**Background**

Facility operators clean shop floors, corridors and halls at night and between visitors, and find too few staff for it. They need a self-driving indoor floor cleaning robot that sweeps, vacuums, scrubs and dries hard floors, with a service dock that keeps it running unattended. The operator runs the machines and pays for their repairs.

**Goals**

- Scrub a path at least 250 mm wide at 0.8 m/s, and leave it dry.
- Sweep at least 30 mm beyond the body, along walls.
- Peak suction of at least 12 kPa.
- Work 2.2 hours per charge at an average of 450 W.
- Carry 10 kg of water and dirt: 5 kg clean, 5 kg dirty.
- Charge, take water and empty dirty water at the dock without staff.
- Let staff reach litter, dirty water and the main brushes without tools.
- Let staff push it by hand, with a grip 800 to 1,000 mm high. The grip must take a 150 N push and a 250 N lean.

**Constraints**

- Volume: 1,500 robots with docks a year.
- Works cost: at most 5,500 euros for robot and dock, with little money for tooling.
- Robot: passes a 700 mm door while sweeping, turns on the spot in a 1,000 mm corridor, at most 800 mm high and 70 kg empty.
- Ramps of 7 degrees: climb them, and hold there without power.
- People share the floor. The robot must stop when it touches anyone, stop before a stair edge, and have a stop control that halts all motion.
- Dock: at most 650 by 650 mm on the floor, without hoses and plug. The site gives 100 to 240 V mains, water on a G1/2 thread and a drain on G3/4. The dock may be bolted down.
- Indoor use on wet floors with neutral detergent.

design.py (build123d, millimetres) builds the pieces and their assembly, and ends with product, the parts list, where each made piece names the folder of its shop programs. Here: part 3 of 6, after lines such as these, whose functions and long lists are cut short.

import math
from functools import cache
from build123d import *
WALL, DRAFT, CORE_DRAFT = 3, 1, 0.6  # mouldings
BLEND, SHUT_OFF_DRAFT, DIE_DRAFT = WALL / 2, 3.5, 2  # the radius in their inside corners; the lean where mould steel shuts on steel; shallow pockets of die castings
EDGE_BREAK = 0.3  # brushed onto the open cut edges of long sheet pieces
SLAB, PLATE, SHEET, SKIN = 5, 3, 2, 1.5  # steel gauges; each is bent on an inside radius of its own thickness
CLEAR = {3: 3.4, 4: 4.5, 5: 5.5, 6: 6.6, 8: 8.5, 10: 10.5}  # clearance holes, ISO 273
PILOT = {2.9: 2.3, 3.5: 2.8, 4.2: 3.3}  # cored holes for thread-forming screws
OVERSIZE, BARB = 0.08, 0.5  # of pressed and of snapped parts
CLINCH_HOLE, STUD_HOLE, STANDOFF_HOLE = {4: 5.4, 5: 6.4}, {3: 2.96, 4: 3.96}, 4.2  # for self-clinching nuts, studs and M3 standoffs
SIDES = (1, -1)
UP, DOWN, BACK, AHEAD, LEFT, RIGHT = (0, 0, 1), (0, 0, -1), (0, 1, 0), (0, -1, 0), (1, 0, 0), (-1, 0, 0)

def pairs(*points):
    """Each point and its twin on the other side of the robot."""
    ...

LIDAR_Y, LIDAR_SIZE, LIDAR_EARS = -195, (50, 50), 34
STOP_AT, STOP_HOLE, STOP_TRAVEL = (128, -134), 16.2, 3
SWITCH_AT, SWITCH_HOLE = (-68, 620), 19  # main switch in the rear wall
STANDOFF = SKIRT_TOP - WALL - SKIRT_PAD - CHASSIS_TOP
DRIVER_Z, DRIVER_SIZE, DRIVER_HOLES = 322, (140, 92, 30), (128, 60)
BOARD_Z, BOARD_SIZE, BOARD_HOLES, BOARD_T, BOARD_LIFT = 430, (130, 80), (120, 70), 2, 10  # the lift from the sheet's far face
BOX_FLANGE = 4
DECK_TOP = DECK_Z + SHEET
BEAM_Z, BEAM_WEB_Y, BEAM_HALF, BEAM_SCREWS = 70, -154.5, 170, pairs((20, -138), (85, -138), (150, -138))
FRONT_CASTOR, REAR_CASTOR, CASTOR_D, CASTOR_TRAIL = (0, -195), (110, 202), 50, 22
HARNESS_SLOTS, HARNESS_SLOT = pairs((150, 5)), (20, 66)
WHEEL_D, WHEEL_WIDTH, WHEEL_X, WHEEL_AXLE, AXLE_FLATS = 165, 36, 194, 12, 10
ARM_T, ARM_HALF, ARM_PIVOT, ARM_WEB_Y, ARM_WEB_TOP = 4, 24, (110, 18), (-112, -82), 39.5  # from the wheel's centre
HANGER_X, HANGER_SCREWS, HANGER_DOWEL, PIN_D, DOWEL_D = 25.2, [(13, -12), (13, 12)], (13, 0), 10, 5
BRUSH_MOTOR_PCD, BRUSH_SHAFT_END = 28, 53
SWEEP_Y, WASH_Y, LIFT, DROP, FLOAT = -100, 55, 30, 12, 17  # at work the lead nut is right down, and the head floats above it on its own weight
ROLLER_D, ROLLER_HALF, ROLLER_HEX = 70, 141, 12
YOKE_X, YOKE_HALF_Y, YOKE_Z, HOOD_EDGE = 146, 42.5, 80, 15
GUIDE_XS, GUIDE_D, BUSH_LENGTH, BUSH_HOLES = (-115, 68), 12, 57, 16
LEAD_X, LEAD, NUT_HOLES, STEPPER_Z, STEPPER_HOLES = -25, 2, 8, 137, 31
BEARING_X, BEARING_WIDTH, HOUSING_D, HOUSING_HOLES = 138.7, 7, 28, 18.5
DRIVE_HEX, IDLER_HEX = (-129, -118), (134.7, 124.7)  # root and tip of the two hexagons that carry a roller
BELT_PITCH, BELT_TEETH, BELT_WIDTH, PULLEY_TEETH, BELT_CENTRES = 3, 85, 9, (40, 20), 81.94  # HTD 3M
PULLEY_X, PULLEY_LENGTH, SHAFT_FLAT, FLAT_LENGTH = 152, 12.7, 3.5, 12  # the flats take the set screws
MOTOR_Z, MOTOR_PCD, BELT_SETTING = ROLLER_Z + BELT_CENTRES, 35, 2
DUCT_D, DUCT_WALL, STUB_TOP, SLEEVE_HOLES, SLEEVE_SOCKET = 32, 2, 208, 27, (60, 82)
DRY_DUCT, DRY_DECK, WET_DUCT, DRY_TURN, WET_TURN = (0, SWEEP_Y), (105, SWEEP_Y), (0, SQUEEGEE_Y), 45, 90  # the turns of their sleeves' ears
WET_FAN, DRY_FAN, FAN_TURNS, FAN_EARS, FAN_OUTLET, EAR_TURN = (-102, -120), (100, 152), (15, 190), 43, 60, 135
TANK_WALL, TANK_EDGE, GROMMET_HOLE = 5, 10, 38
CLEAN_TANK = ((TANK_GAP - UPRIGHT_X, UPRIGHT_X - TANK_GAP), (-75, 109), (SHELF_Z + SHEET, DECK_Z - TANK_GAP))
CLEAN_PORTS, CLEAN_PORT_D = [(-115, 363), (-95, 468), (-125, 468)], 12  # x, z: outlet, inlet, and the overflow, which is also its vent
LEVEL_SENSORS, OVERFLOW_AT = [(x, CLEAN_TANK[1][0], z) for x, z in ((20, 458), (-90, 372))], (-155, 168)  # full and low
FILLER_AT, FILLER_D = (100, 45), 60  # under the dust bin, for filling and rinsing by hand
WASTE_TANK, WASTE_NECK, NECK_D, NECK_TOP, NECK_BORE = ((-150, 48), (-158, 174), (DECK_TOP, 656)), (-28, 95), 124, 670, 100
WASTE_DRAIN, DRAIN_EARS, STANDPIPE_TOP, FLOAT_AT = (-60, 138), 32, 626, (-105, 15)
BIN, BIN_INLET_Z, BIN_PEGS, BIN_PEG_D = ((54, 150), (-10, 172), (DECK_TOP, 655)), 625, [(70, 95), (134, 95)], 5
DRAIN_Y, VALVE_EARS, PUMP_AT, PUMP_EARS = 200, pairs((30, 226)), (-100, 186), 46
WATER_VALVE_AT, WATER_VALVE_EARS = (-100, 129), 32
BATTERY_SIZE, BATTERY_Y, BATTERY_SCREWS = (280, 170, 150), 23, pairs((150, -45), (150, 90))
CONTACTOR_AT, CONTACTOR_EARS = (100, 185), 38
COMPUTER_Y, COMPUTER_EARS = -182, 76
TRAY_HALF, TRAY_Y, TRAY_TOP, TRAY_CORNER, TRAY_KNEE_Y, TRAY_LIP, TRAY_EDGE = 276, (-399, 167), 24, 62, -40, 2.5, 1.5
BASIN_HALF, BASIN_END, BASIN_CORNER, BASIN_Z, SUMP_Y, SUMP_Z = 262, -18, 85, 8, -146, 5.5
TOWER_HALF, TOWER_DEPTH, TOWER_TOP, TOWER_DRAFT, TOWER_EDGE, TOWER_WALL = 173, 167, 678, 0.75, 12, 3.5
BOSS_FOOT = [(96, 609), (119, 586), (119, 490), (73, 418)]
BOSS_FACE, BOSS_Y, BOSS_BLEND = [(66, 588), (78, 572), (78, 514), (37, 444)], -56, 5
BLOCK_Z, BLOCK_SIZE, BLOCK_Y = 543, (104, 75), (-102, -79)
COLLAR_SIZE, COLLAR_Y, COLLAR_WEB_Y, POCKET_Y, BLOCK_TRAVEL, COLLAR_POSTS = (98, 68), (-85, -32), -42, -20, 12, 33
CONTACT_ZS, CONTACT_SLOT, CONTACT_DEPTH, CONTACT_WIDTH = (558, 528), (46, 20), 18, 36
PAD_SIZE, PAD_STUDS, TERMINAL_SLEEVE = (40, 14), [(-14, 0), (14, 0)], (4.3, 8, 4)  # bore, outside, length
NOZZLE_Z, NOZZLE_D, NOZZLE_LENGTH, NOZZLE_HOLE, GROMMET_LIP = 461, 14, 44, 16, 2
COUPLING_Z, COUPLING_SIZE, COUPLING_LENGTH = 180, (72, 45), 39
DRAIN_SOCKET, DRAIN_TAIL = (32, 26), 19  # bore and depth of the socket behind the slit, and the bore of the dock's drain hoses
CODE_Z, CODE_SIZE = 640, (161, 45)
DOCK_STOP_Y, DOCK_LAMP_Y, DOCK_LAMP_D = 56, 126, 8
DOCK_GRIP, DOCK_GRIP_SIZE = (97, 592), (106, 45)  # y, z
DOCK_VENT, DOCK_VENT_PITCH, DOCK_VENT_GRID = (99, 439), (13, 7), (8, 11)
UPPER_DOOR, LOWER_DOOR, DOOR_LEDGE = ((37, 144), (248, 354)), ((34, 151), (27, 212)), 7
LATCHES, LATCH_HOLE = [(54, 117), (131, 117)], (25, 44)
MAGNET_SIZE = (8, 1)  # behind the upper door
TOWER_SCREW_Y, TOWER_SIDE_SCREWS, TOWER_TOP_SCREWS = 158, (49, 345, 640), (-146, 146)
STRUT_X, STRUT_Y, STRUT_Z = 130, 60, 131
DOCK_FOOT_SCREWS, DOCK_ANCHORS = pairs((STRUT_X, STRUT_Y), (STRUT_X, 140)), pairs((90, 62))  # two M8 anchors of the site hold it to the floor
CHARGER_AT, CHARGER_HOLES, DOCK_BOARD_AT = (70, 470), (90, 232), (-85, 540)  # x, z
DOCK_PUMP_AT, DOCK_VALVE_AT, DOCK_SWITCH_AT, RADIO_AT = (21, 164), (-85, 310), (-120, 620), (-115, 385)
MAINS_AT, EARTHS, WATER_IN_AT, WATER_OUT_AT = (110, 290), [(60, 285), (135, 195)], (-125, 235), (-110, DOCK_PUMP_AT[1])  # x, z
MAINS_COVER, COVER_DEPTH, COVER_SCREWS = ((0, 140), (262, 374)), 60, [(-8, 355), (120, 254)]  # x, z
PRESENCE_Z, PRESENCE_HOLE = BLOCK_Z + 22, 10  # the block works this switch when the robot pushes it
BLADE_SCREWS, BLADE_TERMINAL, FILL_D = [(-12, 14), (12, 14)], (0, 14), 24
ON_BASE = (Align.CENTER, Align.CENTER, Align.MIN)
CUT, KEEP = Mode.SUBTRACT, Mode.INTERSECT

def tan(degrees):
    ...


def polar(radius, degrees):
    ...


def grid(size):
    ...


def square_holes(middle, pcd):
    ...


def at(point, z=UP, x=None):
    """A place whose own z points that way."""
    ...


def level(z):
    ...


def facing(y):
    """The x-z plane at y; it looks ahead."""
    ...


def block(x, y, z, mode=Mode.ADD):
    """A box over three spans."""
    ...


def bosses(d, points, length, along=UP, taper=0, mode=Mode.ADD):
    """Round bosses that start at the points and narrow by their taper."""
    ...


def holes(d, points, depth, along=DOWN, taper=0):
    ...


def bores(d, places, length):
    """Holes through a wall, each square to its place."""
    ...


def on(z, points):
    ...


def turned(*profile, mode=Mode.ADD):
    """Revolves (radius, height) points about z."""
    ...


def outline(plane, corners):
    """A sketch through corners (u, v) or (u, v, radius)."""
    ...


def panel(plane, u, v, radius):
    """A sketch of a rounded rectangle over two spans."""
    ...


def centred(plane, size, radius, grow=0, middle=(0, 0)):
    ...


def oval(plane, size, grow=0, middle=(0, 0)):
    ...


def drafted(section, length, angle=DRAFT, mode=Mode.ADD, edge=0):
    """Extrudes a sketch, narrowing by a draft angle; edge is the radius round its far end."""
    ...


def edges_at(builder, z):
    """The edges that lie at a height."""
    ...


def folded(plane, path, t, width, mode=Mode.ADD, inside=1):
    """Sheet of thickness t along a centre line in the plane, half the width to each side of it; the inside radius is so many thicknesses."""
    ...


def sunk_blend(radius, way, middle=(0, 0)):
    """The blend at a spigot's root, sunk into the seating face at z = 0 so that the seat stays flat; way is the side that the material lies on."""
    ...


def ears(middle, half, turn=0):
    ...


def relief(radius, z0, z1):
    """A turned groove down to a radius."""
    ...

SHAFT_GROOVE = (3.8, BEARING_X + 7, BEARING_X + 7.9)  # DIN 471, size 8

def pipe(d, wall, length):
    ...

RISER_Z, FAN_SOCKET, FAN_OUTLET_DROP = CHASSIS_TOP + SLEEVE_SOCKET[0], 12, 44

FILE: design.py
STUB_TAIL, STUB_HEAD = 28, SHEET + TANK_WALL + 5


def make_drain_stub():
    """It hangs under the deck, at z = 0: the drain hose is clipped on its tail, and its head stands in the tank's grommet; the slotted floor between them is a strainer."""
    r = DUCT_D / 2
    with BuildPart() as fitting:
        with BuildSketch():
            Circle(r + 10)
            SlotCenterToCenter(2 * DRAIN_EARS, 12)
        extrude(amount=-BOX_FLANGE)
        turned((0, -BOX_FLANGE - STUB_TAIL), (12.3, -BOX_FLANGE - STUB_TAIL), (12.9, -BOX_FLANGE), (r + 0.1, -BOX_FLANGE), (r + 0.1, 0), (r - 0.05, STUB_HEAD - 2), (r - 1.5, STUB_HEAD), (0, STUB_HEAD))
        holes(20.6, [(0, 0, -BOX_FLANGE - STUB_TAIL)], STUB_TAIL, UP, CORE_DRAFT)
        holes(DUCT_D - 5, [(0, 0, STUB_HEAD)], STUB_HEAD + BOX_FLANGE - 2.5, DOWN, CORE_DRAFT)
        roots = edges_at(fitting, -BOX_FLANGE) + edges_at(fitting, 2.5 - BOX_FLANGE)
        fillet(roots.filter_by(lambda e: e.is_closed), 1)
        sunk_blend(r + 0.1, -1)
        for y, length in ((-6, 14), (0, 19), (6, 14)):
            extrude(oval(level(-BOX_FLANGE), (length, 4), middle=(0, y)), 3, both=True, mode=CUT)
        holes(CLEAR[4], on(0, ears((0, 0), DRAIN_EARS)), BOX_FLANGE)
    return fitting.part


def tank_body(corners, z, inset):
    """A tank's outside, or with an inset the room inside; the plan's corners are (x, y, radius)."""
    middle = [sum(c[k] for c in corners) / len(corners) for k in (0, 1)]
    with BuildPart() as body:
        plan = [(x - math.copysign(inset, x - middle[0]), y - math.copysign(inset, y - middle[1]), r - inset) for x, y, r in corners]
        extrude(outline(level(z[0] + inset), plan), z[1] - z[0] - 2 * inset, dir=UP)
        fillet(body.edges().filter_by(Plane.XY).filter_by(Axis.Z, reverse=True), TANK_EDGE - inset)
    return body.part


def clean_tank_body(inset):
    (x0, x1), (y0, y1), z = CLEAN_TANK
    return tank_body([(x, y, 22) for x, y in ((x0, y0), (x1, y0), (x1, y1), (x0, y1))], z, inset)


def make_clean_tank():
    with BuildPart() as tank:
        add(clean_tank_body(0))
        add(clean_tank_body(TANK_WALL), mode=CUT)
        holes(CLEAN_PORT_D, [(x, CLEAN_TANK[1][1], z) for x, z in CLEAN_PORTS], 8, AHEAD)
        holes(CLEAN_PORT_D, LEVEL_SENSORS, 8, BACK)
        holes(FILLER_D, [(*FILLER_AT, CLEAN_TANK[2][1])], TANK_WALL)
    return tank.part


def waste_tank_body(inset):
    (x0, x1), (y0, y1), z = WASTE_TANK
    with BuildPart() as body:
        add(tank_body([(x0, y0, 60), (x1, y0, 22), (x1, y1, 44), (x0, y1, 60)], z, inset))
        bosses(NECK_D - 2 * inset, [(*WASTE_NECK, z[1] - 8)], NECK_TOP - z[1] + 8 - inset)
        fillet(body.edges().group_by(Axis.Z)[-1], 6 - inset)
        fillet(body.edges().filter_by(GeomType.CIRCLE).filter_by(lambda e: abs(e.radius - NECK_D / 2 + inset) < 0.01).sort_by(Axis.Z)[0], 2 + inset)
    return body.part


def make_waste_tank():
    with BuildPart() as tank:
        add(waste_tank_body(0))
        add(waste_tank_body(TANK_WALL), mode=CUT)
        holes(NECK_BORE, [(*WASTE_NECK, NECK_TOP)], 8)
        holes(GROMMET_HOLE, on(DECK_TOP, [WET_DUCT, WET_FAN, WASTE_DRAIN]), TANK_WALL, UP)
        holes(CLEAN_PORT_D, [(*FLOAT_AT, WASTE_TANK[2][1])], TANK_WALL)
    return tank.part


def make_tank_cap():
    """A rubber plug; the suction draws it down on the neck."""
    r = NECK_BORE / 2
    with BuildPart() as cap:
        turned((0, 3), (r + 6, 3), (r + 6, 0), (r + 0.5, 0), (r + 0.5, -TANK_WALL), (r - 1.2, -10), (r - 3.5, -10), (r - 3.2, 0), (0, 0))
        drafted(oval(level(3), (70, 4)), 7)
    return cap.part


def bin_outline(g):
    """The bin's plan at its top, grown by g."""
    (x0, x1), (y0, y1), (z0, z1) = BIN
    return outline(level(z1), [(x0 - g, y0 - g, 10 + g), (x1 + g, y0 - g, 10 + g), (x1 + g, y1 + g, 44 + g), (x0 - g, y1 + g, 10 + g)])


BIN_WALL = 2.5


def bin_inlet():
    with BuildPart() as inlet:
        bosses(DUCT_D + 0.1, [(DRY_DECK[0], BIN[1][0] + 5, BIN_INLET_Z)], 25, AHEAD, -DRAFT)
    return inlet.part


def make_dust_bin():
    z0, z1 = BIN[2]
    with BuildPart() as tub:
        drafted(bin_outline(0), z0 - z1, 0.6, edge=2)
        drafted(bin_outline(-BIN_WALL), z0 + BIN_WALL - z1, 0.6, CUT, BIN_WALL / 2)
        bosses(DUCT_D - 0.1, [(*DRY_FAN, z0)], SHEET + FAN_SOCKET - 2, DOWN, 0.6)
        holes(DUCT_D - 5, [(*DRY_FAN, z0 + BIN_WALL)], 20, DOWN, 0.6)
        bosses(BIN_PEG_D, on(z0, BIN_PEGS), 2 * SHEET, DOWN, 3)
        add(bin_inlet(), mode=CUT)
    return tub.part


def make_bin_lid():
    """It lies on the rim, and the suction draws it down."""
    top = BIN[2][1]
    with BuildPart() as lid:
        extrude(bin_outline(0), BIN_WALL)
        drafted(bin_outline(-BIN_WALL - 0.2), -8)
        drafted(bin_outline(-BIN_WALL - 2.1), -8, -DRAFT, CUT)
        drafted(centred(level(top + BIN_WALL), (2.2, 70), 0.8, middle=(sum(BIN[0]) / 2, 80)), 14)
    return lid.part


FILL_LENGTH, FILL_R = 26, FILL_D / 2
FILL_SHANK, FILL_RELIEF = [(FILL_R - 1, -FILL_LENGTH), (FILL_R, 1 - FILL_LENGTH), (FILL_R, 0), (18, 0)], (FILL_R - 1, -2.5, 0)
FILL_HEAD, FILL_BORE = [(17.5, 11), (18, 10.5)], [(12.5, 11), (7.5, 6), (7.5, -FILL_LENGTH)]
FILL_GROOVE = (9.5, 1.2, 4.8)  # for an O-ring 14 x 3, squeezed a sixth


def make_fill_port():
    """The dock's nozzle enters its funnel; z = 0 is the shell's outside."""
    with BuildPart() as port:
        turned(*FILL_SHANK, *FILL_HEAD[::-1], *FILL_BORE)
        relief(*FILL_RELIEF)
        holes(2 * FILL_GROOVE[0], [(0, 0, FILL_GROOVE[2])], FILL_GROOVE[2] - FILL_GROOVE[1])
    return port.part


SPOUT_Y, SPOUT_LENGTH, SPOUT_BORE = 226, 62, 18
SPOUT_ROOT, SPOUT_RELIEF = [(FILL_R - 1, 0), (FILL_R, 1), (FILL_R, 17), (12.5, 17)], (FILL_R - 1, 14.5, 17)  # M24 x 1.5, like the fill port
SPOUT_TIP = [(10.3, SPOUT_LENGTH), (12.5, SPOUT_LENGTH - 6)]


def make_drain_spout():
    with BuildPart() as spout:
        turned((SPOUT_BORE / 2, 0), *SPOUT_ROOT, *SPOUT_TIP[::-1], (SPOUT_BORE / 2, SPOUT_LENGTH))
        relief(*SPOUT_RELIEF)
    return spout.part


BLADE_REACH = 20


def make_charge_blade():
    """z = 0 is the shell's outside; the foot lies against its inside."""
    z = -WALL - PLATE / 2
    with BuildPart() as blade:
        folded(Plane.YZ, [(0, BLADE_REACH), (0, z), (21, z)], PLATE, CONTACT_WIDTH)
        fillet(blade.edges().filter_by(Axis.Y).group_by(Axis.Z)[-1], 5)
        holes(CLEAR[4], on(-WALL, BLADE_SCREWS), PLATE)
        holes(STUD_HOLE[4], on(-WALL, [BLADE_TERMINAL]), PLATE)
    return blade.part


def make_control_board():
    with BuildPart() as board:
        with BuildSketch():
            RectangleRounded(*BOARD_SIZE, 3)
            with Locations(*grid(BOARD_HOLES)):
                Circle(1.6, mode=CUT)
        extrude(amount=BOARD_T)
    return board.part


# ---------------------------------------------------------------- the dock

def tray_plan(z, half, y0, y1, radius):
    return outline(level(z), [(-half, y0), (half, y0), (half, y1, radius), (-half, y1, radius)])


def basin(inset, bottom):
    """The basin's sides, down to a height."""
    with BuildPart() as room:
        drafted(tray_plan(TRAY_TOP + 1, BASIN_HALF + inset, TRAY_Y[0] - 20, BASIN_END + inset, BASIN_CORNER + inset), bottom - TRAY_TOP - 1, 9)
    return room.part


def basin_floor(inset):
    """All that lies under the basin's floor and its sump."""
    front, low, high = TRAY_Y[0] - 30, SUMP_Z - inset, BASIN_Z - inset
    with BuildPart() as floor:
        extrude(outline(Plane.YZ, [(front, -20), (0, -20), (0, low), (SUMP_Y + 20, low), (SUMP_Y, high), (front, high)]), 300, both=True)
    return floor.part


def tray_slab(inset):
    """The tray with its ramp, before the basin is sunk in it; it runs on under the floor."""
    front, rear = TRAY_Y
    slope, top, under = (TRAY_TOP - TRAY_LIP) / (TRAY_KNEE_Y - front), TRAY_TOP - inset, 5
    grow = under * tan(DRAFT) - inset
    with BuildPart() as slab:
        drafted(tray_plan(-under, TRAY_HALF + grow, front + 10 * inset - under * tan(DRAFT), rear + grow, TRAY_CORNER + grow), top + under)
        extrude(outline(Plane.YZ, [(front - 10, TRAY_LIP - inset - 10 * slope), (TRAY_KNEE_Y, top), (TRAY_KNEE_Y, 40), (front - 10, 40)]), 300, both=True, mode=CUT)
        fillet([edge for edge in slab.edges() if (middle := edge @ 0.5).Z > top / 2 and (abs(middle.X) > BASIN_HALF - 10 or middle.Y > rear - inset - 1)], BLEND if inset else TRAY_EDGE)
    return slab.part


def tray_body(inset):
    """The tray with its ramp and basin, or with an inset the hollow beneath it."""
    slab, sides, floor = tray_slab(inset), basin(inset, -10), basin_floor(inset)
    with BuildPart() as body:
        add(slab)
        if inset:
            add(sides, mode=CUT)
            fillet(body.edges(Select.NEW).filter_by(lambda e: (e @ 0.5).Z > BASIN_Z), BLEND)
            add(slab & floor)
        else:
            with BuildPart(mode=CUT) as hollow:
                add(sides)
                add(floor, mode=CUT)
                fillet(hollow.edges(Select.NEW).filter_by(lambda e: (e @ 0.5).Y > TRAY_Y[0]), BLEND)
        split(bisect_by=Plane.XY)
    return body.part


def make_dock_tray():
    with BuildPart() as ribs:
        for x in (-225, -195, -110, 0, 110, 195, 225):
            extrude(outline(facing(0), [(x - 0.8, 0), (x + 0.8, 0), (x + 1.1, TRAY_TOP), (x - 1.1, TRAY_TOP)]), 420, both=True)
        for y in (-260, -200, 10, 100):
            extrude(outline(Plane.YZ, [(y - 0.8, 0), (y + 0.8, 0), (y + 1.1, TRAY_TOP), (y - 1.1, TRAY_TOP)]), 300, both=True)
        bosses(9, on(TRAY_TOP, DOCK_FOOT_SCREWS), 16, DOWN, DRAFT)
        bosses(15, on(TRAY_TOP, DOCK_ANCHORS), TRAY_TOP, DOWN, DRAFT)
    with BuildPart() as tray:
        add(tray_body(0))
        add(tray_body(WALL).cut(ribs.part), mode=CUT)
        holes(PILOT[4.2] + 0.1, on(TRAY_TOP, DOCK_FOOT_SCREWS), 16, DOWN, CORE_DRAFT)
        holes(CLEAR[8], on(0, DOCK_ANCHORS), TRAY_TOP, UP, -DRAFT)
    return tray.part

def tower_half(y):
    return TOWER_HALF - (TOWER_DEPTH - y) * tan(TOWER_DRAFT)


def tower_top(y):
    return TOWER_TOP - (TOWER_DEPTH - y) * tan(TOWER_DRAFT)


def tower_side(y, z, side=1):
    """A place on the tower's side, looking out, with its y upward."""
    return at((side * tower_half(y), y, z), (side, -tan(TOWER_DRAFT), 0), (tan(TOWER_DRAFT), side, 0))


def tower_roof(x, y):
    return at((x, y, tower_top(y)), (0, -tan(TOWER_DRAFT), 1))


def boss_outline(y, half, inset):
    (_, top), *_, (_, bottom) = half
    points = [(u - inset * (0.45 if z in (top, bottom) else 1), z - inset * (1 if z == top else -1 if z == bottom else 0), radius) for (u, z), radius in zip(half, (8, 8, 60, 12))]
    return outline(facing(y), points + [(-u, z, r) for u, z, r in points[::-1]])


def collar_outline(y, grow):
    return centred(facing(y), COLLAR_SIZE, 9, grow, (0, BLOCK_Z))


@cache
def tower_body(inset):
    """The tower with its boss and the pocket for the contact block, or with an inset the room inside."""
    with BuildPart() as body:
        drafted(panel(facing(TOWER_DEPTH), (inset - TOWER_HALF, TOWER_HALF - inset), (-30, TOWER_TOP - inset), TOWER_EDGE + 4 - inset), TOWER_DEPTH - inset, TOWER_DRAFT)
        fillet(body.edges().group_by(Axis.Y)[0], TOWER_EDGE - inset)
        loft([boss_outline(inset, BOSS_FOOT, 0.6 * inset), boss_outline(BOSS_Y + inset, BOSS_FACE, 0.6 * inset)], ruled=True)
        fillet(body.edges().group_by(Axis.Y)[0], BOSS_BLEND - inset)
        fillet(body.faces().filter_by(Plane.XZ).sort_by(Axis.Y)[1].inner_wires()[0].edges(), BOSS_BLEND + inset)
        drafted(collar_outline(BOSS_Y, 0.8 + inset), BOSS_Y - POCKET_Y - inset, 0.6, CUT, 1.2 + inset)
        if inset:
            fillet(body.faces().filter_by(Plane.XZ).sort_by(Axis.Y)[0].inner_wires()[0].edges(), BLEND)
    return body.part


def door_middle(door):
    return tower_side(*[sum(span) / 2 for span in door])


def door_outline(plane, door, grow=0):
    return centred(plane, [b - a for a, b in door], 8, grow)


DOCK_VENTS = [(DOCK_VENT[0] + (i - (DOCK_VENT_GRID[0] - 1 - j % 2) / 2) * DOCK_VENT_PITCH[0], DOCK_VENT[1] + (j - (DOCK_VENT_GRID[1] - 1) / 2) * DOCK_VENT_PITCH[1])
              for j in range(DOCK_VENT_GRID[1]) for i in range(DOCK_VENT_GRID[0] - j % 2)]
DOCK_GRIPS = [tower_side(*DOCK_GRIP, side) for side in SIDES]
MAGNETS = [tower_side(y, z) * at((0, 0, -SKIN), DOWN) for y, z in [(90, UPPER_DOOR[1][0] + 7), (90, UPPER_DOOR[1][1] - 7)]]


def tower_windows(side):
    """What a side core forms: the grip's window, and on the left the vent and the two door seats."""
    with BuildPart() as windows:
        extrude(centred(Plane(tower_side(*DOCK_GRIP, side)).offset(-TOWER_WALL - 1), DOCK_GRIP_SIZE, 4, -3), 25)
        if side > 0:
            bosses(3.6, [(TOWER_HALF - 7, y, z) for y, z in DOCK_VENTS], 28, LEFT)
            for door, ledge in ((UPPER_DOOR, 14), (LOWER_DOOR, DOOR_LEDGE)):
                extrude(door_outline(Plane(door_middle(door)).offset(-SKIN), door, 0.5), 22)
                extrude(centred(Plane(door_middle(door)).offset(-TOWER_WALL - 1), (door[0][1] - door[0][0] - 2 * DOOR_LEDGE, door[1][1] - door[1][0] - 2 * ledge), 4), 10)
            with Locations(*MAGNETS):
                Cylinder(MAGNET_SIZE[0] / 2 + 0.1, 2 * MAGNET_SIZE[1])
    return windows.part


def coupling_outline(grow):
    return oval(facing(0), COUPLING_SIZE, grow, (0, COUPLING_Z))


TOWER_SCREWS = [tower_side(TOWER_SCREW_Y, z, side) for z in TOWER_SIDE_SCREWS for side in SIDES] + [tower_roof(x, TOWER_SCREW_Y) for x in TOWER_TOP_SCREWS]
DOCK_STOP, DOCK_LAMP, NOZZLE_PLACE = tower_roof(0, DOCK_STOP_Y), tower_roof(0, DOCK_LAMP_Y), at((0, BOSS_Y, NOZZLE_Z), AHEAD)
TOWER_BORES = [(CLEAR[3], TOWER_SCREWS), (STOP_HOLE, [DOCK_STOP]), (DOCK_LAMP_D, [DOCK_LAMP]), (NOZZLE_HOLE, [NOZZLE_PLACE])]


def tower_sill():
    """What lies under the tower's lower edge, which rises to the front by the draft."""
    with BuildPart() as sill:
        extrude(outline(Plane.YZ, [(-10, -40), (TOWER_DEPTH, -40), (TOWER_DEPTH, TRAY_TOP), (-10, TRAY_TOP + (TOWER_DEPTH + 10) * tan(0.55))]), 200, both=True)
    return sill.part


def make_dock_tower(drilled=True):
    with BuildPart() as tower:
        add(tower_body(0))
        add([tower_body(TOWER_WALL), tower_sill()], mode=CUT)
        bore, depth = DRAIN_SOCKET  # the socket for the spout's lip seal, and its hose spigot
        drafted(coupling_outline(0.4 - WALL), 16)  # the drain coupling is stretched over a collar on each side of it
        drafted(coupling_outline(0.7 - 2 * WALL), 16, -DRAFT, CUT)
        drafted(centred(facing(0), (bore, COUPLING_SIZE[1]), 1, middle=(0, COUPLING_Z)), 16, -DRAFT, CUT)
        bosses(bore + 6, [(0, 0, COUPLING_Z)], depth, AHEAD, DRAFT)
        holes(bore, [(0, -depth, COUPLING_Z)], depth, BACK, CORE_DRAFT)
        bosses(DRAIN_TAIL + 0.6, [(0, TOWER_WALL, COUPLING_Z)], 22, BACK, DRAFT)
        holes(DRAIN_TAIL - 3.6, [(0, 0, COUPLING_Z)], TOWER_WALL + 22, BACK, DRAFT)
        extrude(centred(facing(0), CODE_SIZE, 3, 0.3, (0, CODE_Z)), -SKIN, mode=CUT)
        extrude(centred(facing(0), CODE_SIZE, 6, -4, (0, CODE_Z)), -TOWER_WALL, mode=CUT)
        holes(10.6, [(x, POCKET_Y, BLOCK_Z) for x in (-COLLAR_POSTS, COLLAR_POSTS)], TOWER_WALL, BACK)
        holes(26, [(0, POCKET_Y, BLOCK_Z)], TOWER_WALL, BACK)
        holes(PRESENCE_HOLE, [(0, POCKET_Y, PRESENCE_Z)], TOWER_WALL, BACK)
        add([tower_windows(side) for side in SIDES], mode=CUT)
        for d, places in TOWER_BORES * drilled:
            bores(d, places, 3 * TOWER_WALL)
    return tower.part


BACK_Y = TOWER_DEPTH - SKIN
CHARGER_SCREWS = [(CHARGER_AT[0] + u, CHARGER_AT[1] + v) for u, v in grid(CHARGER_HOLES)]
DOCK_BOARD_SCREWS = [(DOCK_BOARD_AT[0] + u, DOCK_BOARD_AT[1] + v) for u, v in grid(BOARD_HOLES)]
DOCK_UNIT_SPOTS = CHARGER_SCREWS + ears(DOCK_VALVE_AT, WATER_VALVE_EARS) + ears(DOCK_PUMP_AT, PUMP_EARS) + pairs((STRUT_X, STRUT_Z)) + COVER_SCREWS
MAINS_HOLE, PIPE_THREADS = (27.5, 31), (20.955, 26.441)  # a fused IEC 60320 C14 inlet; G1/2 for the tap and G3/4 for the drain
BULKHEAD_HOLES = [math.ceil(2 * d + 0.5) / 2 for d in PIPE_THREADS]


BACK_VENT, BACK_VENT_AT = (60, 4), (70, 335)  # air inlet


def dock_back_as_bent():
    """The dock's spine: it stands on the tray, carries the works, and the tower is screwed to its flanges."""
    y, edge, inset = TOWER_DEPTH - SKIN / 2, TOWER_SCREW_Y - 6, TOWER_WALL + SKIN / 2
    with BuildPart() as back:
        folded(Plane.YZ, [(48, TRAY_TOP + SKIN / 2), (y, TRAY_TOP + SKIN / 2), (y, tower_top(y) - inset), (edge, tower_top(edge) - inset)], SKIN, 2 * (TOWER_HALF - 16))
        half = [(tower_half(edge) - inset, edge), (tower_half(y) - inset, y)]
        folded(level((TOWER_TOP + TRAY_TOP) / 2 - 4), half + [(-u, v) for u, v in half[::-1]], SKIN, TOWER_TOP - TRAY_TOP - 28)
        holes(CLEAR[4], on(TRAY_TOP, DOCK_FOOT_SCREWS), SKIN, UP)
        holes(CLEAR[8], on(TRAY_TOP, DOCK_ANCHORS), SKIN, UP)
        with Locations(*TOWER_SCREWS):
            Hole(PILOT[2.9] / 2, 6)
        extrude(centred(facing(BACK_Y), MAINS_HOLE, 2, middle=MAINS_AT), -SKIN, mode=CUT)
        for d, points in ((STANDOFF_HOLE, DOCK_BOARD_SCREWS), (CLEAR[4], DOCK_UNIT_SPOTS + EARTHS), (BULKHEAD_HOLES[0], [WATER_IN_AT]), (BULKHEAD_HOLES[1], [WATER_OUT_AT]),
                          (SWITCH_HOLE, [DOCK_SWITCH_AT])):
            holes(d, [(x, BACK_Y, z) for x, z in points], SKIN, BACK)
        with BuildSketch(facing(BACK_Y)):
            with Locations(BACK_VENT_AT):
                with GridLocations(70, 9, 2, 3):
                    SlotOverall(*BACK_VENT)
        extrude(amount=-SKIN, mode=CUT)
    return back.part


def make_dock_back():
    with BuildPart() as back:
        add(dock_back_as_bent())
        outside = back.faces().filter_by(Plane.XZ).sort_by(Axis.Y)[-1]
        vents = [edge for slot in outside.inner_wires() if slot.length > 2 * BACK_VENT[0] for edge in slot.edges()]
        reliefs = outside.outer_wire().edges().sort_by(SortBy.LENGTH)[:-4]  # all but the four folds
        chamfer(vents + reliefs, EDGE_BREAK)
    return back.part


def make_dock_strut():
    """Braces the back against the robot's push."""
    y, z = BACK_Y - PLATE / 2, TRAY_TOP + SKIN + PLATE / 2
    with BuildPart() as strut:
        folded(Plane.YZ, [(STRUT_Y - 10, z), (STRUT_Y + 12, z), (y, STRUT_Z - 12), (y, STRUT_Z + 10)], PLATE, 20)
        holes(CLEAR[4], [(0, STRUT_Y, TRAY_TOP + SKIN)], PLATE, UP)
        holes(CLEAR[4], [(0, BACK_Y, STRUT_Z)], PLATE, AHEAD)
    return strut.part


CHARGER_SIZE, COVER_WALL = (CHARGER_HOLES[1] + 12, 115, 52), 2


def cover_body(inset, mode=Mode.ADD):
    """The mains cover's outside, or with an inset the room inside."""
    drafted(panel(Plane.XY, *[(low + inset, high - inset) for low, high in MAINS_COVER], 5 - inset), COVER_DEPTH - inset, mode=mode, edge=1.5 * COVER_WALL - inset)


def charger_notch(mode=Mode.ADD):
    """Where the charger's end passes the cover's wall; it leans all round, since the mould shuts off on it."""
    width, height = CHARGER_SIZE[1] + 0.8, CHARGER_SIZE[2] + 0.4
    drafted(centred(Plane.XY, (width, 10), 1, height * tan(SHUT_OFF_DRAFT), (CHARGER_AT[0], MAINS_COVER[1][1] - COVER_WALL)), height, SHUT_OFF_DRAFT, mode)


def make_mains_cover():
    """Screwed over the inlet, its earth stud and the charger's mains end, it keeps hands and water from them and leads outside air to the charger; z = 0 is the back's inside."""
    with BuildPart() as cover:
        cover_body(0)
        for x, z in COVER_SCREWS:
            extrude(centred(Plane.XY, (20, 20), 5, middle=(x, z)), PLATE)
        cover_body(COVER_WALL, CUT)
        charger_notch(CUT)
        holes(CLEAR[4], on(0, COVER_SCREWS), PLATE, UP)
    return cover.part


COLLAR_PINS = [(x, BLOCK_Z) for x in (-COLLAR_POSTS, COLLAR_POSTS)]
POST_END_Y = POCKET_Y + TOWER_WALL


def make_block_collar():
    """It slides in the boss against two springs; its rear rim meets the pocket's floor."""
    t, (front, rear) = 2.5, COLLAR_Y
    with BuildPart() as collar:
        drafted(collar_outline(front, 0.5), front - rear, 0.6, edge=0.8)
        drafted(collar_outline(front, 0.5 - t), front - COLLAR_WEB_Y + t, 0.6, CUT, t / 2)
        drafted(collar_outline(rear, 0.3 - t), rear - COLLAR_WEB_Y, mode=CUT, edge=t / 2)
        bosses(10, [(x, COLLAR_WEB_Y, z) for x, z in COLLAR_PINS], POST_END_Y - COLLAR_WEB_Y, BACK, 0.6)
        holes(PILOT[4.2] + 0.1, [(x, POST_END_Y, z) for x, z in COLLAR_PINS], POST_END_Y - COLLAR_WEB_Y, AHEAD, CORE_DRAFT)
        holes(24, [(0, COLLAR_WEB_Y, BLOCK_Z)], t, AHEAD)
    return collar.part


CONTACT_FLOOR, BLOCK_WALL = BLOCK_Y[0] + CONTACT_DEPTH, 2.5


def block_body(inset):
    """The contact block with its two slots, or with an inset the room inside."""
    (front, rear), floor = BLOCK_Y, CONTACT_FLOOR + inset
    with BuildPart() as body:
        drafted(centred(facing(rear), BLOCK_SIZE, 12, 0.3 - inset, (0, BLOCK_Z)), rear - front - inset)
        fillet(body.edges().group_by(Axis.Y)[0], 4 - inset)
        for z in CONTACT_ZS:
            drafted(centred(facing(front), CONTACT_SLOT, 6, inset, (0, z)), front - floor, mode=CUT, edge=BLOCK_WALL / 2 + inset)
        if inset:
            fillet([edge for wire in body.faces().sort_by(Axis.Y)[0].inner_wires() for edge in wire.edges()], inset / 2)
    return body.part


CONTACT_STUDS = [(x, z + v) for z in CONTACT_ZS for x, v in PAD_STUDS]


def make_contact_block():
    with BuildPart() as cap:
        add(block_body(0))
        add(block_body(BLOCK_WALL), mode=CUT)
        holes(CLEAR[4], [(x, CONTACT_FLOOR, z) for x, z in CONTACT_STUDS], BLOCK_WALL, BACK)
        holes(TERMINAL_SLEEVE[1] + 0.5, [(0, CONTACT_FLOOR, z) for z in CONTACT_ZS], BLOCK_WALL, BACK)
    return cap.part


def make_contact_pad():
    """The block's springs press it on the tip of the robot's blade. The outer studs hold it; the middle one is its terminal, and clamps metal only."""
    with BuildPart() as pad:
        extrude(centred(Plane.XY, PAD_SIZE, 4), SHEET)
        holes(STUD_HOLE[4], on(0, [*PAD_STUDS, (0, 0)]), SHEET, UP)
    return pad.part


NOZZLE_NECK, NOZZLE_BORE = TOWER_WALL + 2 * GROMMET_LIP, 6
NOZZLE_SHANK, NOZZLE_RELIEF = [(5, -20), (6, -19), (6, 0), (9, 0)], (4.9, -NOZZLE_NECK - 2.8, -NOZZLE_NECK)
NOZZLE_TIP = [(NOZZLE_D / 2 - 1.5, NOZZLE_LENGTH), (NOZZLE_D / 2, NOZZLE_LENGTH - 2), (NOZZLE_D / 2, 7), (9, 3)]


def make_dock_nozzle():
    """Its plain neck lies in a rubber grommet, so the tip gives 3 mm each way to the robot's funnel."""
    with BuildPart() as nozzle:
        turned((NOZZLE_BORE / 2, NOZZLE_SHANK[0][1]), *NOZZLE_SHANK, *NOZZLE_TIP[::-1], (NOZZLE_BORE / 2, NOZZLE_LENGTH))
        relief(*NOZZLE_RELIEF)
    return nozzle.part


def make_drain_coupling():
    """A rubber boot whose slit wipes the robot's spout and shuts behind it; the lip seal inside does the sealing."""
    with BuildPart() as boot:
        drafted(coupling_outline(0), COUPLING_LENGTH)
        fillet(boot.edges().group_by(Axis.Y)[0], 4)
        drafted(coupling_outline(-WALL), COUPLING_LENGTH - WALL, mode=CUT)
        extrude(oval(facing(-COUPLING_LENGTH), (52, 1.6), middle=(0, COUPLING_Z)), -WALL, mode=CUT)
    return boot.part


def make_code_plate():
    """The lit panel that carries the docking codes."""
    with BuildPart() as plate:
        extrude(centred(Plane.XY, CODE_SIZE, 3), SKIN)
    return plate.part


def make_dock_grip():
    t, depth = 2, 24
    with BuildPart() as grip:
        extrude(centred(Plane.XY, DOCK_GRIP_SIZE, 4), 1.5)
        extrude(centred(Plane.XY, DOCK_GRIP_SIZE, 4, -3.05), -WALL)
        cup = lambda z, grow, sink: panel(level(z), (3.05 - DOCK_GRIP_SIZE[0] / 2 - grow, DOCK_GRIP_SIZE[0] / 2 - 3.05 + grow), (3.05 - DOCK_GRIP_SIZE[1] / 2 - grow + sink, DOCK_GRIP_SIZE[1] / 2 - 3.05 + grow), 3 + grow / 2)
        loft([cup(-WALL, -0.3, 0), cup(-depth, -1.3, 9)], ruled=True)
        loft([cup(1.5, -t, 0), cup(-WALL, -t - 0.3, 0), cup(t - depth, -t - 1.3, 8.3)], ruled=True, mode=CUT)
        fillet(edges_at(grip, -depth), t)
        fillet(edges_at(grip, t - depth), t / 2)
    return grip.part


def make_upper_door():
    (y0, y1), (z0, z1) = UPPER_DOOR
    with BuildPart() as door:
        extrude(door_outline(Plane.XY, UPPER_DOOR), -SKIN)
        holes(30, [((y0 - y1) / 2, (z0 - z1) / 2, 0)], SKIN)  # finger notch
    return door.part


LATCH_SPOTS = [(y - sum(LOWER_DOOR[0]) / 2, z - sum(LOWER_DOOR[1]) / 2) for y, z in LATCHES]


def make_lower_door():
    with BuildPart() as door:
        extrude(door_outline(Plane.XY, LOWER_DOOR), -SKIN)
        for middle in LATCH_SPOTS:
            extrude(centred(Plane.XY, LATCH_HOLE, 2, middle=middle), -SKIN, mode=CUT)
    return door.part


# ---------------------------------------------------------------- standard parts

def hexagon(across, z, height, mode=Mode.ADD):
    with BuildSketch(level(z)) as sketch:
        RegularPolygon(across / 2, 6, major_radius=False)
    return extrude(sketch.sketch, height, mode=mode)


@cache
def make_screw(d, length):
    """ISO 7380 button head."""
    r, h = min(0.95 * d, 5.25), 0.55 * d
    with BuildPart() as screw:
        turned((0, -length), (0.39 * d, -length), (d / 2, 0.11 * d - length), (d / 2, 0), (r, 0), (r, 0.15 * h), (0.88 * r, 0.45 * h), (0.42 * r, h), (0, h))
        hexagon(0.62 * d, h, -0.55 * h, CUT)
    return screw.part


@cache
def make_tapping_screw(d, length):
    r, h = 0.95 * d, 0.83 * d
    with BuildPart() as screw:
        turned((0, -length), (0.1 * d, -length), (d / 2, 0.8 * d - length), (d / 2, 0), (r, 0), (r, 0.58 * h), (0.66 * r, h), (0, h))
        for u, v in ((0.5 * d, 0.1 * d), (0.1 * d, 0.5 * d)):
            block((-u, u), (-v, v), (h / 2, h), CUT)
    return screw.part


@cache
def make_nut(d, across, height, collar=0):
    with BuildPart() as nut:
        hexagon(across, 0, height)
        if collar:
            bosses(0.9 * across, [(0, 0, height)], collar)
        Hole(d / 2)
    return nut.part


def make_washer(bore, outside, t):
    return pipe(outside, (outside - bore) / 2, t)


def make_skirt_standoff():
    with BuildPart() as standoff:
        hexagon(7, 0, STANDOFF)
        bosses(4, [(0, 0, 0)], 6, DOWN)
        holes(4, [(0, 0, STANDOFF)], 8)
    return standoff.part


def make_circlip():
    """DIN 471, 8 x 0.8."""
    with BuildPart() as clip:
        with BuildSketch():
            with Locations((0, 0.3)):
                Circle(5)
            with Locations((0, -4.4)):
                RectangleRounded(6.6, 4.4, 1)
            Circle(SHAFT_GROOVE[0], mode=CUT)
            with Locations((0, -5)):
                Rectangle(1.8, 6, mode=CUT)
            with Locations(*pairs((2.1, -5.4))):
                Circle(0.6, mode=CUT)
        extrude(amount=0.8)
    return clip.part


def make_e_clip():
    """DIN 6799, for a groove of 8."""
    with BuildPart() as clip:
        with BuildSketch():
            Circle(8)
            Circle(4, mode=CUT)
            Polygon((0, -3.3), (9, -4.2), (9, 4.2), (0, 3.3), align=None, mode=CUT)
        extrude(amount=1)
    return clip.part


def make_o_ring(bore, cord):
    with BuildPart() as ring:
        Torus((bore + cord) / 2, cord / 2)
    return ring.part


def make_bearing_ring(inner):
    """608, 8 x 22 x 7."""
    return pipe(12.5, 2.25, 7) if inner else pipe(22, 4.65, 7)


def make_flanged_bush():
    with BuildPart() as bush:
        turned((5.02, 1), (9, 1), (9, 0), (6.03, 0), (6.03, -5), (5.02, -5))
    return bush.part


def make_guide_bush():
    with BuildPart() as bush:
        extrude(centred(Plane.XY, (26, 2 * BUSH_HOLES + 11), 9), 6)
        bosses(22, [(0, 0, 0)], BUSH_LENGTH)
        Hole(GUIDE_D / 2 + 0.02)
        holes(CLEAR[4], [(0, side * BUSH_HOLES, 6) for side in SIDES], 6)
    return bush.part


@cache
def make_clinch_stud(d, length):
    """Its head lies flush in the sheet."""
    with BuildPart() as stud:
        turned((0, 0), (d / 2, 0), (d / 2, length - 0.12 * d), (0.39 * d, length), (0, length))
    return stud.part


def make_weld_stud():
    """ISO 13918 PT, M4 x 10."""
    with BuildPart() as stud:
        turned((0, 0), (2.75, 0), (2.75, 1), (1.77, 1), (1.77, 2), (2, 2), (2, 9.6), (1.6, 10), (0, 10))
    return stud.part


def snap_shank(d, length, wall):
    """Profile of a shank below z = 0, with a bead that snaps in behind a wall."""
    r = d / 2
    return [(r, -length), (r, -wall - 2.5), (r + BARB, -wall - 0.6), (r + BARB, -wall), (r, -wall), (r, 0)]


def make_cable_bush(d, sheet):
    r = d / 2
    with BuildPart() as bush:
        turned((r - 1.3, -6), *snap_shank(d, 6, sheet), (r + 1.5, 0), (r + 1.5, 1.5), (r - 1.3, 1.5))
    return bush.part


def make_slot_grommet():
    with BuildPart() as grommet:
        extrude(centred(level(-PLATE - 1), HARNESS_SLOT, 8, 2), PLATE + 2)
        extrude(centred(Plane.XY, HARNESS_SLOT, 8, 3), -PLATE, mode=CUT)
        extrude(centred(Plane.XY, HARNESS_SLOT, 8), -PLATE)
        extrude(centred(level(1), HARNESS_SLOT, 8, -1), -PLATE - 2, mode=CUT)
    return grommet.part


@cache
def make_clinch_nut(d, outside):
    with BuildPart() as nut:
        turned((d / 2, -0.9), (CLINCH_HOLE[d] / 2, -0.9), (CLINCH_HOLE[d] / 2, 0), (outside / 2, 0), (outside / 2, 2), (d / 2, 2))
    return nut.part


def make_grommet(hole, wall, pipe_d, lip):
    """The wall lies on z = 0."""
    r, bore = hole / 2, pipe_d / 2 - pipe_d / 70
    with BuildPart() as grommet:
        turned((bore + lip / 4, -GROMMET_LIP), (r + lip, -GROMMET_LIP), (r + lip, 0), (r, 0), (r, wall), (r + lip, wall), (r + lip / 2, wall + GROMMET_LIP), (bore, wall + GROMMET_LIP), (bore, -1))
    return grommet.part


def make_lip_seal():
    """For the spout, in the dock's drain socket; its flange lies on z = 0."""
    r = DRAIN_SOCKET[0] / 2
    with BuildPart() as seal:
        turned((r - 1.5, -8), (r + 0.1, -8), (r + 0.1, 0), (r + 2, 0), (r + 2, 2), (r - 1.5, 2), (11.5, -1), (11.5, -2.5), (r - 1.5, 0))
    return seal.part


def make_filler_plug():
    r = FILLER_D / 2
    with BuildPart() as plug:
        turned((0, -6), (r - 3, -6), (r - 3, 3), (r + 5, 3), (r + 5, 0), (r + 0.4, 0), (r + 0.4, -TANK_WALL), (r - 1.2, -9), (0, -9))
        block((3 - r, r - 3), (-2, 2), (-6, 3))  # grip
    return plug.part


def make_dowel():
    r = DOWEL_D / 2
    with BuildPart() as dowel:
        turned((0, 0), (r - 0.5, 0), (r, 0.5), (r, 9.5), (r - 0.5, 10), (0, 10))
    return dowel.part


def make_tie_mount():
    """A saddle for a cable tie, which the waist ring's side screw holds."""
    with BuildPart() as mount:
        block((-5, 13), (-3.5, 3.5), (0, 8))
        block((6, 10), (-3.5, 3.5), (4.5, 6.5), CUT)
        holes(PILOT[3.5], [(0, 0, 0)], 8, UP)
    return mount.part


def make_thumb_screw():
    """DIN 653, M4 x 8."""
    with BuildPart() as screw:
        turned((0, -8), (1.6, -8), (2, -7.6), (2, 0), (7.6, 0), (8, 0.4), (8, 3.1), (7.6, 3.5), (0, 3.5))
    return screw.part


LUG_T, LUG_REACH, LUG_BARREL, SPRING_WASHER_T = 1, 13.7, 5.6, 0.9


def make_cable_lug():
    """Its barrel lies along x."""
    with BuildPart() as lug:
        bosses(9.5, [(0, 0, 0)], LUG_T)
        block((0, 8), (-2.4, 2.4), (0, LUG_T))
        bosses(LUG_BARREL, [(7.5, 0, LUG_BARREL / 2)], LUG_REACH - 7.5, LEFT)
        holes(4.3, [(0, 0, LUG_T)], LUG_T)
    return lug.part


# ---------------------------------------------------------------- drive units

AXLE_SHOULDER, AXLE_END, STATOR_HALF = ARM_HALF - ARM_T, ARM_HALF + 8, 11
BRAKE = [(14, -3), (44, -3), (44, STATOR_HALF), (14, STATOR_HALF)]  # radius and height of the brake's section, inside the windings


def make_hub_motor_stator():
    with BuildPart() as stator:
        half = [(0, AXLE_END), (WHEEL_AXLE / 2, AXLE_END), (WHEEL_AXLE / 2, AXLE_SHOULDER), (9, AXLE_SHOULDER), (9, STATOR_HALF), (58, STATOR_HALF)]
        turned(*half, *[(r, -z) for r, z in half[::-1]])
        turned(*BRAKE, mode=CUT)
        for end in SIDES:
            for side in SIDES:
                block((side * AXLE_FLATS / 2, side * 8), (-8, 8), (end * AXLE_SHOULDER, end * AXLE_END), CUT)
    return stator.part


def make_hub_motor_brake():
    with BuildPart() as brake:
        turned(*BRAKE)
    return brake.part


def make_hub_motor_rotor():
    w, room = WHEEL_WIDTH / 2, STATOR_HALF + 0.3
    with BuildPart() as rotor:
        half = [(9.05, room), (9.05, w), (22, w), (28, w - 3), (62, w - 3), (64, w - 1), (70, w - 1)]
        turned(*half, *[(r, -z) for r, z in half[::-1]], (59, -room), (59, room))
    return rotor.part


def make_hub_motor_tyre():
    r, w = WHEEL_D / 2, WHEEL_WIDTH / 2
    with BuildPart() as tyre:
        revolve(outline(Plane.XZ, [(70, -w), (r, -w, 11.5), (r, w, 11.5), (70, w)]), Axis.Z)
    return tyre.part


def make_castor_head():
    with BuildPart() as head:
        turned((0, 15), (5, 15), (5, 0), (18, 0), (18, -4), (6, -4), (6, -10.2), (9, -10.2), (9, -12), (0, -12))
    return head.part


CASTOR_AXLE = (0, CASTOR_TRAIL, CASTOR_D / 2 - BEAM_Z)


def make_castor_fork():
    _, y, z = CASTOR_AXLE
    with BuildPart() as fork:
        extrude(outline(Plane.YZ, [(-12, -9), (15, -9), (y + 9, z - 7, 6), (y - 7, z - 7, 6)]), 13, both=True)
        block((-11, 11), (-20, 40), (-60, -10), CUT)
        turned((6.05, -4.1), (17.5, -4.1), (17.5, -10), (6.05, -10))
        holes(12.1, [(0, 0, 0)], 12)
        bosses(6, [(-13, y, z)], 26, LEFT)
    return fork.part


def make_castor_wheel():
    r = CASTOR_D / 2
    with BuildPart() as wheel:
        half = [(3.05, 10.8), (7, 10.8), (8, 6), (17, 6), (18, 9), (r - 2, 9), (r, 6)]
        turned(*half, *[(u, -z) for u, z in half[::-1]])
    return wheel.part


def motor_case(d, stages, pcd, boss):
    """A round motor below its face at z = 0; stages are (diameter, length) from the face back."""
    with BuildPart() as case:
        z = 0
        for across, length in stages:
            bosses(across, [(0, 0, z)], length, DOWN)
            z -= length
        bosses(22, [(0, 0, 0)], boss)
        holes(d + 0.1, [(0, 0, boss)], 12 + boss)
        holes(3, on(0, square_holes((0, 0), pcd)), 7)
    return case.part


def make_brush_motor():
    return motor_case(8, [(36, 33), (35.4, 55), (30, 2)], BRUSH_MOTOR_PCD, 2.5)


def make_brush_motor_shaft():
    end = BEAM_Z + PLATE - BRUSH_SHAFT_END
    with BuildPart() as shaft:
        bosses(8, [(0, 0, -11.8)], end + 11.8)
        block((3, 5), (-5, 5), (end - 15, end), CUT)
        holes(4, [(0, 0, end)], 10)
    return shaft.part


def make_sweep_motor():
    return motor_case(8, [(42, 8), (41, 58), (42, 14)], MOTOR_PCD, 2)


def make_wash_motor():
    return motor_case(8, [(42, 38), (40, 4), (42, 8), (41, 76), (42, 14)], MOTOR_PCD, 2)


def make_roller_motor_shaft():
    end = PULLEY_X + PULLEY_LENGTH - YOKE_X + PLATE
    with BuildPart() as shaft:
        bosses(8, [(0, 0, -11.8)], 11.8 + end)
        block((SHAFT_FLAT, 5), (-5, 5), (end - FLAT_LENGTH, end), CUT)
    return shaft.part


def pitch_radius(teeth):
    return teeth * BELT_PITCH / (2 * math.pi)


def make_pulley(teeth):
    """It has no hub: the set screw goes in between the teeth."""
    r, flange = pitch_radius(teeth) - 0.38, 1.2
    with BuildPart() as pulley:
        with BuildSketch():
            Circle(r)
            with PolarLocations(r - 0.3, teeth):
                Circle(0.95, mode=CUT)
        extrude(amount=PULLEY_LENGTH)
        bosses(2 * r + 4.6, [(0, 0, 0), (0, 0, PULLEY_LENGTH - flange)], flange)
        Hole(4.01)
        holes(4, [(0, 0, PULLEY_LENGTH / 2)], r, LEFT)
    return pulley.part


def make_set_screw():
    with BuildPart() as screw:
        turned((0, 0), (2, 0), (2, -3.5), (1.55, -4), (0, -4))
        hexagon(2, 0, -1.5, CUT)
    return screw.part


def make_belt():
    big, small = map(pitch_radius, PULLEY_TEETH)
    lean = math.degrees(math.asin((big - small) / BELT_CENTRES))
    with BuildPart() as belt:
        for grow, mode in ((0.8, Mode.ADD), (-0.38, CUT)):
            with BuildSketch():
                with BuildLine():
                    (x0, y0), (x1, y1) = polar(big + grow, lean), polar(small + grow, lean)
                    y1 += BELT_CENTRES
                    Line((x0, y0), (x1, y1))
                    ThreePointArc((x1, y1), (0, BELT_CENTRES + small + grow), (-x1, y1))
                    Line((-x1, y1), (-x0, y0))
                    ThreePointArc((-x0, y0), (0, -big - grow), (x0, y0))
                make_face()
            extrude(amount=BELT_WIDTH / 2, both=True, mode=mode)
    return belt.part


def make_roller(rows, row_width):
    """A brush roller: rows of bristles in a chevron, which carries the dirt to the middle, round a core with a hexagon socket in each end."""
    with BuildSketch() as section:
        Circle(20)
        with PolarLocations(ROLLER_D / 4, rows):
            Rectangle(ROLLER_D / 2 - 0.4, row_width)
    with BuildPart() as roller:
        add(Solid.extrude_linear_with_rotation(section.face(), (0, 0, 0), (0, 0, ROLLER_HALF), 60))
        mirror(about=Plane.XY)
        for end, (root, tip) in ((-1, DRIVE_HEX), (1, IDLER_HEX)):
            hexagon(ROLLER_HEX + 0.2, root, tip - root - end * 0.2, CUT)
            holes(HOUSING_D + 2, [(0, 0, end * ROLLER_HALF)], ROLLER_HALF - abs(root), (0, 0, -end))
    return roller.part


def make_stepper():
    """NEMA 17."""
    with BuildPart() as case:
        with BuildSketch():
            Rectangle(42.3, 42.3)
            Rectangle(53.5, 53.5, rotation=45, mode=KEEP)
        extrude(amount=-40)
        bosses(22, [(0, 0, 0)], 2)
        holes(8.1, [(0, 0, 2)], 22)
        holes(3, on(0, grid((STEPPER_HOLES, STEPPER_HOLES))), 4.5)
    return case.part


def make_lead_screw():
    with BuildPart() as screw:
        turned((0, -19.9), (4, -19.9), (4, 99), (3, 100), (0, 100))
    return screw.part


def make_lead_nut():
    with BuildPart() as nut:
        turned((4.03, 0), (11, 0), (11, -3.5), (5.1, -3.5), (5.1, -15), (4.03, -15))
        holes(3, [(0, side * NUT_HOLES, 0) for side in SIDES], 3.5)
    return nut.part


FLOAT_PIN = PLATE + FLOAT


def make_float_pin():
    """A shoulder screw in the lead nut's flange; it keeps the nut from turning, and its head ends the float."""
    with BuildPart() as pin:
        turned((0, -3.5), (1.5, -3.5), (1.5, 0), (2, 0), (2, FLOAT_PIN), (3.5, FLOAT_PIN), (3.5, FLOAT_PIN + 3), (0, FLOAT_PIN + 3))
        hexagon(2, FLOAT_PIN + 3, -1.8, CUT)
    return pin.part


# ---------------------------------------------------------------- electric and fluid units; most stand on z = 0

def foot(half, d=CLEAR[4], width=14, z=0, t=PLATE):
    """A mounting strip along x with a hole at each end."""
    extrude(oval(level(z), (2 * half + width, width)), t)
    holes(d, on(z, ears((0, 0), half)), t, UP)


def make_battery():
    (w, l, h), rails = BATTERY_SIZE, sorted({y - BATTERY_Y for x, y in BATTERY_SCREWS})
    with BuildPart() as battery:
        extrude(centred(level(6), (w, l), 8), h)
        for y in rails:
            with Locations((0, y)):
                Box(w, 16, 6, align=ON_BASE)
                Box(2 * BATTERY_SCREWS[0][0] + 16, 16, PLATE, align=ON_BASE)
        holes(CLEAR[5], [(x, y - BATTERY_Y, 0) for x, y in BATTERY_SCREWS], PLATE, UP)
        block((-70, 120), (l / 2, l / 2 + 10), (100, 124))  # keyed power and CAN socket
    return battery.part


def make_contactor():
    with BuildPart() as box:
        foot(CONTACTOR_EARS)
        extrude(centred(Plane.XY, (60, 42), 4), 46)
        bosses(8, on(46, ears((0, 0), 16)), 8)
    return box.part


def make_lidar():
    with BuildPart() as lidar:
        foot(LIDAR_EARS, width=12, z=-PLATE)
        extrude(centred(Plane.XY, LIDAR_SIZE, 8), 39)
        turned((0, 39), (23, 39), (23, 52), (19, 72), (15, 76), (0, 76))
    return lidar.part

def finned_box(size, hole_grid, d, flange):
    (w, l, h) = size
    with BuildPart() as box:
        extrude(centred(Plane.XY, (w, l), 3), flange)
        extrude(centred(Plane.XY, (hole_grid[0] - 14, l), 2), h)
        with Locations((0, 0, h)):
            with GridLocations(9, 1, int((hole_grid[0] - 20) / 9), 1):
                Box(5, l - 24, 12, mode=CUT)
        holes(d, on(0, grid(hole_grid)), flange, UP)
    return box.part


def make_driver():
    return finned_box(DRIVER_SIZE, DRIVER_HOLES, CLEAR[4], BOX_FLANGE)


def make_converter():
    return finned_box((*BOARD_SIZE, 24), BOARD_HOLES, CLEAR[3], BOX_FLANGE)


def make_charger():
    return finned_box(CHARGER_SIZE, CHARGER_HOLES[::-1], CLEAR[4], PLATE)


def make_computer():
    with BuildPart() as box:
        foot(COMPUTER_EARS)
        extrude(centred(Plane.XY, (136, 76), 5), 46)
        with Locations((0, 0, 46)):
            with GridLocations(9, 1, 13, 1):
                Box(5, 76, 16, mode=CUT)
    return box.part


def make_fan():
    """It hangs by its inlet face; its volute ends in a socket for the exhaust pipe."""
    bore, drop = DUCT_D - 5, FAN_OUTLET_DROP
    with BuildPart() as fan:
        with Locations(Rot(0, 0, EAR_TURN)):
            add(extrude(oval(Plane.XY, (2 * FAN_EARS + 12, 12)), -BOX_FLANGE, mode=Mode.PRIVATE))
        turned((0, 0), (34, 0), (34, -drop), (27, -drop - 6), (27, -72), (0, -72))
        block((0, FAN_OUTLET), (-14, 14), (-drop, -16))
        bosses(DUCT_D + 6, [(FAN_OUTLET, 0, -16)], drop + FAN_SOCKET - 16, DOWN)
        holes(CLEAR[4], on(0, ears((0, 0), FAN_EARS, EAR_TURN)), BOX_FLANGE)
        holes(DUCT_D + 0.1, [(0, 0, 0), (FAN_OUTLET, 0, -drop)], FAN_SOCKET)
        holes(bore, [(0, 0, 0), (FAN_OUTLET, 0, -18)], drop - 2)
        block((0, FAN_OUTLET), (-12, 12), (2 - drop, -18), CUT)
    return fan.part


BALL_X, BALL_D, BALL_SEAT, CAGE_DEPTH = 42, 30, 24, 60
BALL_Z = BALL_D / 2 - CAGE_DEPTH
BALL_RISE = -BALL_Z - math.sqrt(BALL_D ** 2 - BALL_SEAT ** 2) / 2
